Subject: Vacuum nozzle for large lensed LEDs

We place lighting boards and need an exchangeable pick-and-place vacuum nozzle. The LEDs have flat bodies at least 10 mm across, with lenses up to 6.5 mm wide and 4 mm high that must not be touched. Our head has no cushioning, so the nozzle must give way on landing.

It must hold 2 N at 60 kPa below atmosphere and keep its height while carrying, even at 90 kPa. Leakage with the pickup face closed: under 0.3 l/min. Free air path: at least 2 mm².

We need 3 mm of give, with 1 mm left at the 2.5 N placing load (line vented), and never over 3.5 N. Whatever moves with the LED must weigh under 5 g, shake sideways no more than 0.06 mm each way and turn no more than 1° each way.

Overall length is at most 42 mm. For 8 mm above the pickup face, stay within 11 mm diameter, because of tall neighbours.

The holder takes a 20° (included) cone, 9 mm across at its large end and 10.1 mm long. Below it come a 9 mm land, 1.1 mm high, and a ball groove: 3.9 mm wide at the mouth, root 7 mm diameter by 1 mm wide, upper flank 45°. The changer traps a 14 mm flange, 1.1 mm thick, and pulls with up to 15 N. These sizes are our own estimates; no drawings exist.

The camera looks up, so what it sees must be dark and dull. Static must drain into the spindle. Expect 15 to 40 °C, flux residue and isopropyl alcohol.

We want 2,000 a year at a making cost of 45 euros. You are a precision small-parts shop; there is no money for moulds, and one fitter assembles by hand.

---

**What landing, carrying and changing ask for**

Three loads matter. Landing pushes the tip up with 2.5 N. Changing pulls the flange down with 15 N while the holder keeps the cone. Vacuum also lifts whatever slides in the air line, by pressure times sliding area, and that lift must not move the tip during carrying.

A rubber bellows would be the cheapest cushion. But a wall soft enough to give 3 mm upward also yields sideways and in twist, where I have 0.06 mm and 1°. So a rigid tip slides on a metal guide, with a separate spring.

**Finding room for the guide**

A hollow stem slides in a bore in the shank, which carries the cone. The bore needs 17 mm for guide, stop and stroke, below which sits a 2 mm spring recess. Placed under the holder's faces, that would make the nozzle about 50 mm long, against 42 allowed. So the bore runs up inside the cone, and the length at rest is 37.2 mm.

The bore is 4.6 mm and the stem 0.013 mm smaller, 0.018 at the loosest. The stem's upper 9.4 mm guides at rest, and its middle is 25.4 mm above the rim. The rim therefore shakes 0.018 × 25.4 / 9.4 = ±0.049 mm, and about ±0.053 mm towards the pin slots, which cut into the bore. Under the groove root the wall is (7 − 4.6)/2 = 1.2 mm.

**A spring that costs no length**

The spring could sit in the bore above the stem. It would take about 3 mm of the bore there at full stroke, and the coil would sit in the dirty air. The flange needs a gap below the skirt for the stroke anyway, so the spring goes round the stem in that gap and 2 mm up into the skirt.

The stem's area is 16.5 mm², so 90 kPa lifts it with 1.49 N. That sets the least preload. The spring has 0.4 mm wire, a 5.7 mm mean diameter and 3.5 active coils: 70,000 × 0.4⁴ / (8 × 5.7³ × 3.5) = 0.35 N/mm. Compressed from 11.8 to 7 mm it gives 1.66 N. It reaches 2.5 N after about 2.4 mm and 3.0 N at the full 3.8 mm.

**One pin to stop, key and retain**

The stem needs a stop at both ends, a key against turning and something to keep it in. A key plus a retaining ring would be two more features to cut and fit. One cross pin through the stem, riding in two slots in the skirt, does all of it. Each slot is 5.8 mm long and the pin 2.012 mm thick, so the stroke is 3.79 mm. The pin stops before the flange meets the skirt, with 1.2 mm to spare.

Only one slot keys. It is 2.05 mm wide; the other is 2.2 mm, so the two cannot pinch the pin. A 0.8 mm hole at the foot of each slot gives dirt somewhere to go other than under the pin, where it would change the tip's height.

The 15 N pull passes from flange to stem, pin and slot ends, and the spring's preload brings it to about 17 N at the pin. Suppose each slot bears only at the end of the pin's full diameter, 2.5 mm outside the airway wall. The 1.2 mm waist then sees 8.5 × 2.5 / 0.17 = 125 MPa, which is little for hardened steel.

**Air past the pin, and little past the stem**

The airway is 3.2 mm. A straight pin would leave about 2.1 mm² of it open, which is barely enough. Waisted to 1.2 mm with a 1 mm radius, the pin leaves 3.0 mm².

A rubber ring would seal the stem, but its friction would add to the placing force and could hold the tip up. The close fit is the seal instead: 6.4 mm of stem lies above the slots at rest, and more once the stem is pushed in. Both parts are stainless steels that expand almost alike, so the gap survives 15 to 40 °C.

A pressed pin swells the stem around it. There the stem is relieved to 4.5 mm over 3.2 mm, which keeps most of the swelling clear of the bore; free sliding is tested once the pin is in.

**A tip that stays off the lens**

The rim is 9 mm outside, within the LED's 10 mm body, and 7.5 mm inside, 0.5 mm clear of the lens all round. The cup is 4.5 mm deep. Its 44 mm² at 60 kPa hold 2.65 N. The tip's body is 10 mm across and keeps the flange 9.5 mm above the rim, clear of tall neighbours.

Made in steel, the tip alone would weigh 3.0 g and bring the moving mass to 6.4 g. In dissipative PEEK it weighs about 0.5 g and the total is 4.0 g. PEEK also stands flux and alcohol, is black, and drains charge through plunger, spring and shank.

Moulding is out, as there is no money for a mould. The tip is turned from rod, with rim and socket cut in one chucking so that they run true. It presses on a 6.04 mm spigot, which centres it, and epoxy in an undercut below the flange holds and seals it. The press seat stays dry to carry the charge.

**Which steel gets hardened, and when**

The shank takes the holder's balls and the cone's wear, so it is 420 stainless. It is turned from bar, slotted, bored and hardened. The bore is then honed, the cone ground true to it, and the part given a dark conductive coat with the bore masked. Honing needs the 4.75 mm run-out at the bore's top.

The plunger is one piece of 17-4PH bought already aged. That saves a heat treatment, which helps the cost, and the reamed pin hole and spigot keep their size. The stem is ground, with a thinned root where the wheel runs out, and the piece is blackened for the camera.

The pin is 420, turned, hardened and ground centreless. An empty nozzle shows it to the camera up the airway, where bright steel would miss the brief. So it is blackened too, and gauged afterwards so that its press fit holds. The spring is coiled from hard-drawn 304 wire with closed ends. Bar, rod, wire and epoxy are bought, but no finished parts.

**Assembly by one fitter**

Epoxy goes into the undercut and the tip is pressed on to the flange, then cured. The spring drops over the stem and the shank follows, compressing it. With the plunger held at half stroke, the bore backs the stem on both sides of the cross hole. The pin is pressed in through the narrow slot by a stepped punch that stops on the skirt. The fitter then looks at it from below, as pressing can rub it bright beside the waist.

**Check against the brief**

- Holding force: met, 2.65 N.
- Lens clearance: met with the LED centred, 0.5 mm round and above. Shake and size limits leave about 0.4 mm for off-centre pickup.
- Height kept at 90 kPa: to be tested. The nominal preload is 0.17 N above the lift, so a spring 10% weak uses nearly all of it. The longer spring proposed below would leave 0.16 N.
- Leakage: to be tested; estimated under 0.15 l/min.
- Air path: met, 3.0 mm² at the pin.
- Give: met, 3.79 mm.
- Give left at 2.5 N: to be tested. It is 1.35 mm nominally, but a spring 5% soft falls just short of 1 mm, so each nozzle's force is checked. Before release the spring must also grow from 11.8 to about 12.3 mm free length: 10% soft it then leaves 1.05 mm, and 10% stiff it gives 3.45 N.
- Greatest force: met when pressed slowly, 3.0 N at full stroke, or 3.3 N with a spring 10% stiff; the landing shock is to be tested.
- Moving mass: met, 4.0 g.
- Shake: met, ±0.053 mm at the loosest fit.
- Turning: met, about 0.4° and under 0.6° at the limits.
- Length and room: met, 37.2 mm; 10 mm diameter for 9.5 mm.
- 15 N pull: met, 125 MPa in the pin, where hardened 420 yields above 1,000 MPa.
- Dark, dull underside: dark is met with an LED on the rim, by black PEEK and blackened steel. Dull isn't shown: blackening keeps the flange's machined sheen, so its underside must be blasted matt first. An empty nozzle also shows the blackened pin up the airway; whether it stays dark beside the waist after pressing is to be tested.
- Static path: to be tested.
- Flux and alcohol: to be tested on the epoxy joint and the uncoated bore.
- 15 to 40 °C: met, as the stem's gap, 0.008 mm at the tightest, changes by about 0.0001 mm, and the tip's press loses about 0.005 of at least 0.014 mm.
- Cost: not costed. Machine and fitter's hours for 2,000 a year must be priced against 45 euros before release. The aged bar and the mould-free tip serve it.

Holder and changer faces must be gauged on real ones before release. At full stroke the pin's ends stand proud of the groove's lower flank, though inside 9 mm diameter; check them against the holder's balls. The bonded tip cannot be renewed alone, so a worn rim costs at least the plunger with it.

design.py (build123d, millimetres) builds the pieces and their assembly, and ends with product, the parts list, where each made piece names the folder of its shop programs. Its other words: bodies: what moves as one, the first standing still; joins: how the copies of a body hold; joints: a tree, each at 0 in the pose drawn; stops: copies that meet at the end of a range; springs: their two ends; order: each copy with the way it comes from, and how far; show: about six seconds of the product at work; stands: false if it is held, hung or bolted down; mounted: what a wall, door or bench holds; part_of: the larger machine; yearly: how many are made in a year; spec: the ratings, loads, sizes and flows of such a product; tolerances: datums, sizes and fits that matter, by piece.

FILE: design.py
"""Spring-cushioned vacuum nozzle for a pick-and-place machine."""
from math import radians, tan

from build123d import *


EDGE = 0.1  # edge break
LEAD_IN = 0.3  # chamfer where a fit starts
ROOT_R = 0.2  # turned inside corners

# Shank, heights from its lower face. Cone and ball groove go into the machine maker's own nozzle holder.
SHANK_D, SHANK_L = 9, 21.6
SKIRT_H = 6.5
NECK_D, NECK_FROM, NECK_TO = 7, 8.4, 9.4
LAND_FROM, CONE_FROM = 10.4, 11.5
CONE_ANGLE, NOSE_R = 20, 0.4
NOSE_D = SHANK_D - 2 * (SHANK_L - CONE_FROM) * tan(radians(CONE_ANGLE / 2))
RECESS_D = 7.4
RECESS_H = 2  # its floor is the upper spring seat
GUIDE_D, GUIDE_H = 4.6, 19  # honed guide bore
RUNOUT_D, RUNOUT_W = 4.75, 1.1  # run-out for the hone
PORT_D = 3  # vacuum port
SLOT_FROM, SLOT_L = 2.3, 5.8
KEY_W = 2.05  # the near slot is close on the pin, and keys the tip to about a third of a degree
SLOT_W = {-1: KEY_W, 1: 2.2}  # by side; the far slot only stops the pin, so the two can't pinch it
SINK_D, SINK_Z = 3.2, 7  # 90 degree countersink at the slot's upper end, at the skirt's radius
RELIEF_D, RELIEF_Z = 0.8, 2  # dirt relief under the pin's seat

# Plunger, heights from the flange's underside
FLANGE_D, FLANGE_H = 14, 1.1  # sits in the machine's nozzle changer
SCORE_DEPTH = 0.06  # fine line round the flange's rim
STEM_PLAY = 0.013  # the fit is the vacuum seal
STEM_D = GUIDE_D - STEM_PLAY
STEM_TOP = 20.9  # the stem guides and seals above the pin; once pushed in, it guides below it too
SHAFT_D, BAND_L, RAMP_L = 4.5, 3.2, 0.2  # relieved band where the pressed pin swells the stem
FOOT_TO = FLANGE_H + 0.6  # the root is as thin: run-out for the wheel
AIRWAY_D = 3.2
SPIGOT_L = 4.8
UNDERCUT_D, UNDERCUT_W = 5.8, 1.3  # room for the tip's epoxy

# Tip, heights from its rim
TIP_D, TIP_L = 10, 9.5
RIM_D, TAPER_H = 9, 3.5
CUP_D, CUP_H = 7.5, 4.5  # clears an LED's lens
SOCKET_D, TIP_GRIP = 6, 0.04  # a light press fit centres the tip, epoxy holds and seals it
SPIGOT_D = SOCKET_D + TIP_GRIP

# Cross pin, length from end to end
PIN_HOLE_D, PIN_GRIP = 2, 0.012  # a dowel's light press fit, 0.004 to 0.014 at its limits
PIN_D = PIN_HOLE_D + PIN_GRIP
PIN_L = 8.6  # it rides in two opposite slots
PIN_END_D, PIN_LEAD = 1.9, 0.2  # lead-in at both ends
WAIST_D, WAIST_R = 1.2, 1  # lets the air past; each land spans the airway on its way in

# Spring
SPRING_D, WIRE_D = 6.1, 0.4
ACTIVE_COILS, FREE_L = 3.5, 11.8  # 0.35 N/mm, 1.7 N at rest; even 0.9 bar of vacuum lifts only 1.5 N
PICK_STROKE, PLACE_STROKE = 0.5, 2.5  # 1.8 N and, with the line vented, the placing load of 2.5 N

# At rest
GAP = 5  # flange to skirt
FITTED_L = GAP + RECESS_H
STROKE = SLOT_L - PIN_D
PIN_HOLE_Z = FLANGE_H + GAP + SLOT_FROM + PIN_D / 2
BAND_FROM, BAND_TO = PIN_HOLE_Z - BAND_L / 2, PIN_HOLE_Z + BAND_L / 2
SPRING_Z = TIP_L + FLANGE_H
SHANK_Z = SPRING_Z + GAP
PIN_Z = TIP_L + PIN_HOLE_Z
HEIGHT = SHANK_Z + SHANK_L

ON_BASE = (Align.CENTER, Align.CENTER, Align.MIN)


def half_section(*corners):
    """The outline to be revolved, from (diameter, height) corners."""
    return make_face(Wire.make_polygon([(d / 2, z) for d, z in corners]).edges())


def rings(piece, *corners):
    """The circular edges at (diameter, height) corners."""
    return [edge for edge in piece.edges().filter_by(GeomType.CIRCLE) for d, z in corners
            if abs(edge.radius - d / 2) + (edge.arc_center - Vector(0, 0, z)).length < 1e-4]


def make_shank():
    with BuildPart() as shank:
        with BuildSketch(Plane.XZ):
            half_section((RECESS_D, 0), (SHANK_D, 0), (SHANK_D, SKIRT_H), (NECK_D, NECK_FROM), (NECK_D, NECK_TO),
                         (SHANK_D, LAND_FROM), (SHANK_D, CONE_FROM), (NOSE_D, SHANK_L), (PORT_D, SHANK_L),
                         (PORT_D, RECESS_H), (RECESS_D, RECESS_H))
        revolve(axis=Axis.Z)
        Cylinder(GUIDE_D / 2, GUIDE_H, align=ON_BASE, mode=Mode.SUBTRACT)
        with Locations((0, 0, GUIDE_H - RUNOUT_W)):
            Cylinder(RUNOUT_D / 2, RUNOUT_W, align=ON_BASE, mode=Mode.SUBTRACT)
        fillet(rings(shank, (NOSE_D, SHANK_L)), NOSE_R)
        fillet(rings(shank, (NECK_D, NECK_FROM), (NECK_D, NECK_TO), (RECESS_D, RECESS_H)), ROOT_R)
        chamfer(rings(shank, (SHANK_D, 0), (RECESS_D, 0), (GUIDE_D, RECESS_H), (PORT_D, SHANK_L)), EDGE)
        # Pin slot, countersink and relief in both walls
        for side, width in SLOT_W.items():
            with BuildSketch(Plane.XZ), Locations((0, SLOT_FROM + SLOT_L / 2)):
                SlotOverall(SLOT_L, width, rotation=90)
            extrude(amount=SHANK_D, dir=(0, side, 0), mode=Mode.SUBTRACT)
            chamfer([edge for edge in shank.edges(Select.NEW) if side * edge.center().Y > NECK_D / 2], EDGE)
            with Locations(Plane((0, side * SHANK_D / 2, SINK_Z), z_dir=(0, -side, 0))):
                Cone(SINK_D / 2, 0, SINK_D / 2, align=ON_BASE, mode=Mode.SUBTRACT)
        with BuildSketch(Plane.XZ), Locations((0, RELIEF_Z)):
            Circle(RELIEF_D / 2)
        extrude(amount=SHANK_D, both=True, mode=Mode.SUBTRACT)
    return shank.part


def make_plunger():
    with BuildPart() as plunger:
        with BuildSketch(Plane.XZ):
            half_section((AIRWAY_D, -SPIGOT_L), (SPIGOT_D, -SPIGOT_L), (SPIGOT_D, -UNDERCUT_W),
                         (UNDERCUT_D, -UNDERCUT_W), (UNDERCUT_D, 0), (FLANGE_D, 0), (FLANGE_D, FLANGE_H),
                         (SHAFT_D, FLANGE_H), (SHAFT_D, FOOT_TO), (STEM_D, FOOT_TO + RAMP_L),
                         (STEM_D, BAND_FROM - RAMP_L), (SHAFT_D, BAND_FROM), (SHAFT_D, BAND_TO),
                         (STEM_D, BAND_TO + RAMP_L), (STEM_D, STEM_TOP), (AIRWAY_D, STEM_TOP))
        revolve(axis=Axis.Z)
        chamfer(rings(plunger, (SPIGOT_D, -SPIGOT_L), (STEM_D, STEM_TOP)), LEAD_IN)
        chamfer(rings(plunger, (FLANGE_D, 0), (FLANGE_D, FLANGE_H)), EDGE)
        fillet(rings(plunger, (SHAFT_D, FLANGE_H)), ROOT_R)
        with BuildSketch(Plane.XZ), Locations((FLANGE_D / 2 - SCORE_DEPTH + ROOT_R, FLANGE_H / 2)):
            Circle(ROOT_R)
        revolve(axis=Axis.Z, mode=Mode.SUBTRACT)
        with BuildSketch(Plane.XZ), Locations((0, PIN_HOLE_Z)):
            Circle(PIN_HOLE_D / 2)
        extrude(amount=STEM_D, both=True, mode=Mode.SUBTRACT)
    return plunger.part


def make_tip():
    with BuildPart() as tip:
        with BuildSketch(Plane.XZ):
            half_section((CUP_D, 0), (RIM_D, 0), (TIP_D, TAPER_H), (TIP_D, TIP_L), (SOCKET_D, TIP_L),
                         (SOCKET_D, CUP_H), (CUP_D, CUP_H))
        revolve(axis=Axis.Z)
        chamfer(rings(tip, (SOCKET_D, TIP_L)), LEAD_IN)
        fillet(rings(tip, (CUP_D, CUP_H)), ROOT_R)
    return tip.part


def make_spring():
    with BuildPart() as spring:
        with BuildSketch():
            Circle(SPRING_D / 2)
            Circle(SPRING_D / 2 - WIRE_D, mode=Mode.SUBTRACT)
        extrude(amount=FITTED_L)
    return spring.part


def make_cross_pin():
    with BuildPart() as pin:
        with BuildSketch(Plane.XZ):
            half_section((0, 0), (PIN_D, 0), (PIN_D, PIN_L / 2 - PIN_LEAD), (PIN_END_D, PIN_L / 2), (0, PIN_L / 2))
            mirror(about=Plane.XZ)
            with Locations((WAIST_D / 2 + WAIST_R, 0)):
                Circle(WAIST_R, mode=Mode.SUBTRACT)
        revolve(axis=Axis.Z)
    return pin.part


if __name__ == "__main__":
    assembly = Compound(children=[
        Location((0, 0, SHANK_Z)) * make_shank(),  # Shank-1
        Location((0, 0, TIP_L)) * make_plunger(),  # Plunger-1
        Location((0, 0, 0)) * make_tip(),  # Tip-1
        Location((0, 0, SPRING_Z)) * make_spring(),  # Spring-1
        Location((0, 0, PIN_Z), (90, 0, 0)) * make_cross_pin(),  # Cross pin-1
    ])

product = {
    "name": "Pick-and-place vacuum nozzle",
    "yearly": 2000,
    "part_of": "pick-and-place machine",
    "stands": False,
    "mounted": ["Shank-1"],  # hangs cone up in a ball-detent holder, which lifts and turns it
    "pieces": {
        "Shank": {"folder": "shank", "material": "stainless steel 420", "finish": "#54554f steel"},
        "Plunger": {"folder": "plunger", "material": "stainless steel 17-4PH", "finish": "blackened steel"},
        "Tip": {"folder": "tip", "material": "PEEK ESD", "finish": "black plastic"},
        "Spring": {"folder": "spring", "material": "stainless steel 304", "finish": "stainless steel"},
        "Cross pin": {"folder": "cross_pin", "material": "stainless steel 420", "finish": "blackened steel"},
    },
    "bodies": {"shank": ["Shank-1"], "plunger": ["Plunger-1", "Tip-1", "Cross pin-1"]},
    "joins": [["Tip-1", "Plunger-1", "press"], ["Tip-1", "Plunger-1", "glue"],
              ["Cross pin-1", "Plunger-1", "press"]],
    "joints": [{"name": "cushion", "type": "slide", "on": "shank", "moves": "plunger",
                "at": [0, 0, PIN_Z], "axis": [0, 0, 1], "range": [0, STROKE]}],
    "stops": [{"joint": "cushion", "at": end, "between": ["Cross pin-1", "Shank-1"]} for end in (0, STROKE)],
    "springs": [{"copy": "Spring-1", "from": ["plunger", [0, 0, SPRING_Z]], "to": ["shank", [0, 0, SPRING_Z + FITTED_L]]}],
    "order": [
        {"put": ["Tip-1"]},
        {"put": ["Plunger-1"], "from": [0, 0, 1], "travel": 8},
        {"put": ["Spring-1"], "from": [0, 0, 1], "travel": STEM_TOP + 2},
        {"put": ["Shank-1"], "from": [0, 0, 1], "travel": STEM_TOP},
        {"put": ["Cross pin-1"], "from": [0, -1, 0], "travel": 12},  # by a stepped punch that stops on the skirt
    ],
    "show": [
        {"move": {"cushion": PICK_STROKE}, "seconds": 0.6},
        {"move": {"cushion": 0}, "seconds": 0.6},
        {"move": {"cushion": PLACE_STROKE}, "seconds": 1.2},
        {"move": {"cushion": 0}, "seconds": 0.9},
        {"move": {"cushion": STROKE}, "seconds": 1.6},
        {"move": {"cushion": 0}, "seconds": 1.1},
    ],
    "tolerances": {
        "Shank": {"datums": [[GUIDE_D / 2, 0, SKIRT_H], [0, (SHANK_D + RECESS_D) / 4, 0]], "features": [
            {"at": [GUIDE_D / 2, 0, SKIRT_H], "size": "JS5", "ra": 0.2},
            # Cone, all along its length: so its angle holds within 0.1 degree and its seating height within 0.02
            {"at": [(SHANK_D + NOSE_D) / 4, 0, (CONE_FROM + SHANK_L) / 2], "size": "js6", "position": 0.01, "ra": 0.4},
            {"at": [(NECK_D + SHANK_D) / 4, 0, (NECK_TO + LAND_FROM) / 2], "size": "js11", "ra": 0.8},  # ball flank
            *[{"at": [side * KEY_W / 2, -NECK_D / 2, SLOT_FROM + SLOT_L / 2], "place": 0.01, "ra": 0.8}
              for side in (-1, 1)]]},
        "Plunger": {"datums": [[STEM_D / 2, 0, STEM_TOP - 1], [TIP_D / 2, 0, 0]], "features": [
            {"at": [STEM_D / 2, 0, STEM_TOP - 1], "size": "js5", "ra": 0.2},
            {"at": [SPIGOT_D / 2, 0, -SPIGOT_L / 2], "size": "js7", "position": 0.02},
            *[{"at": [0, side * (STEM_D + AIRWAY_D) / 4, PIN_HOLE_Z], "d": PIN_HOLE_D, "size": "H6",
               "position": 0.02} for side in (-1, 1)]]},
        "Tip": {"datums": [[(SOCKET_D + TIP_D) / 4, 0, TIP_L], [SOCKET_D / 2, 0, TIP_L - 2]], "features": [
            {"at": [SOCKET_D / 2, 0, TIP_L - 2], "size": "H8"},
            {"at": [CUP_D / 2, 0, CUP_H / 2], "size": "JS11", "position": 0.02},
            {"at": [(CUP_D + RIM_D) / 4, 0, 0], "place": 0.02, "ra": 0.8}]},  # the rim: flat, and square to the axis
        "Cross pin": {"features": [{"at": [PIN_D / 2, 0, side * PIN_L / 4], "size": "js5"} for side in (-1, 1)]},
    },
    "spec": {
        "size": [FLANGE_D, FLANGE_D, HEIGHT],
        "grams": 9,
        "mates": [["Shank-1", "holder taper 20 degrees with ball groove", [0, 0, SHANK_Z + CONE_FROM], [0, 0, 1]],
                  ["Plunger-1", "changer seat 14", [0, 0, TIP_L], [0, 0, -1]],
                  ["Tip-1", "pickup rim 9.0/7.5", [0, 0, 0], [0, 0, -1]]],
        "vacuum": ["Shank-1", "Plunger-1", "Tip-1"],
        "mbar": 400,  # absolute
        "wetted": ["Shank-1", "Plunger-1", "Tip-1", "Cross pin-1"],
        "meets": ["air", "flux", "isopropyl alcohol"],
        "range_c": [15, 40],
        "flows": [{"of": "air", "bar": -0.6, "in": [0, 0, 1], "out": [0, 0, HEIGHT - 1], "bore": 1.6}],
        "loads": [{"on": "Plunger-1", "newtons": 15, "way": [0, 0, -1]},  # pulled out of the holder
                  {"on": "Tip-1", "newtons": 2.5, "way": [0, 0, 1]}],  # placing
    },
}
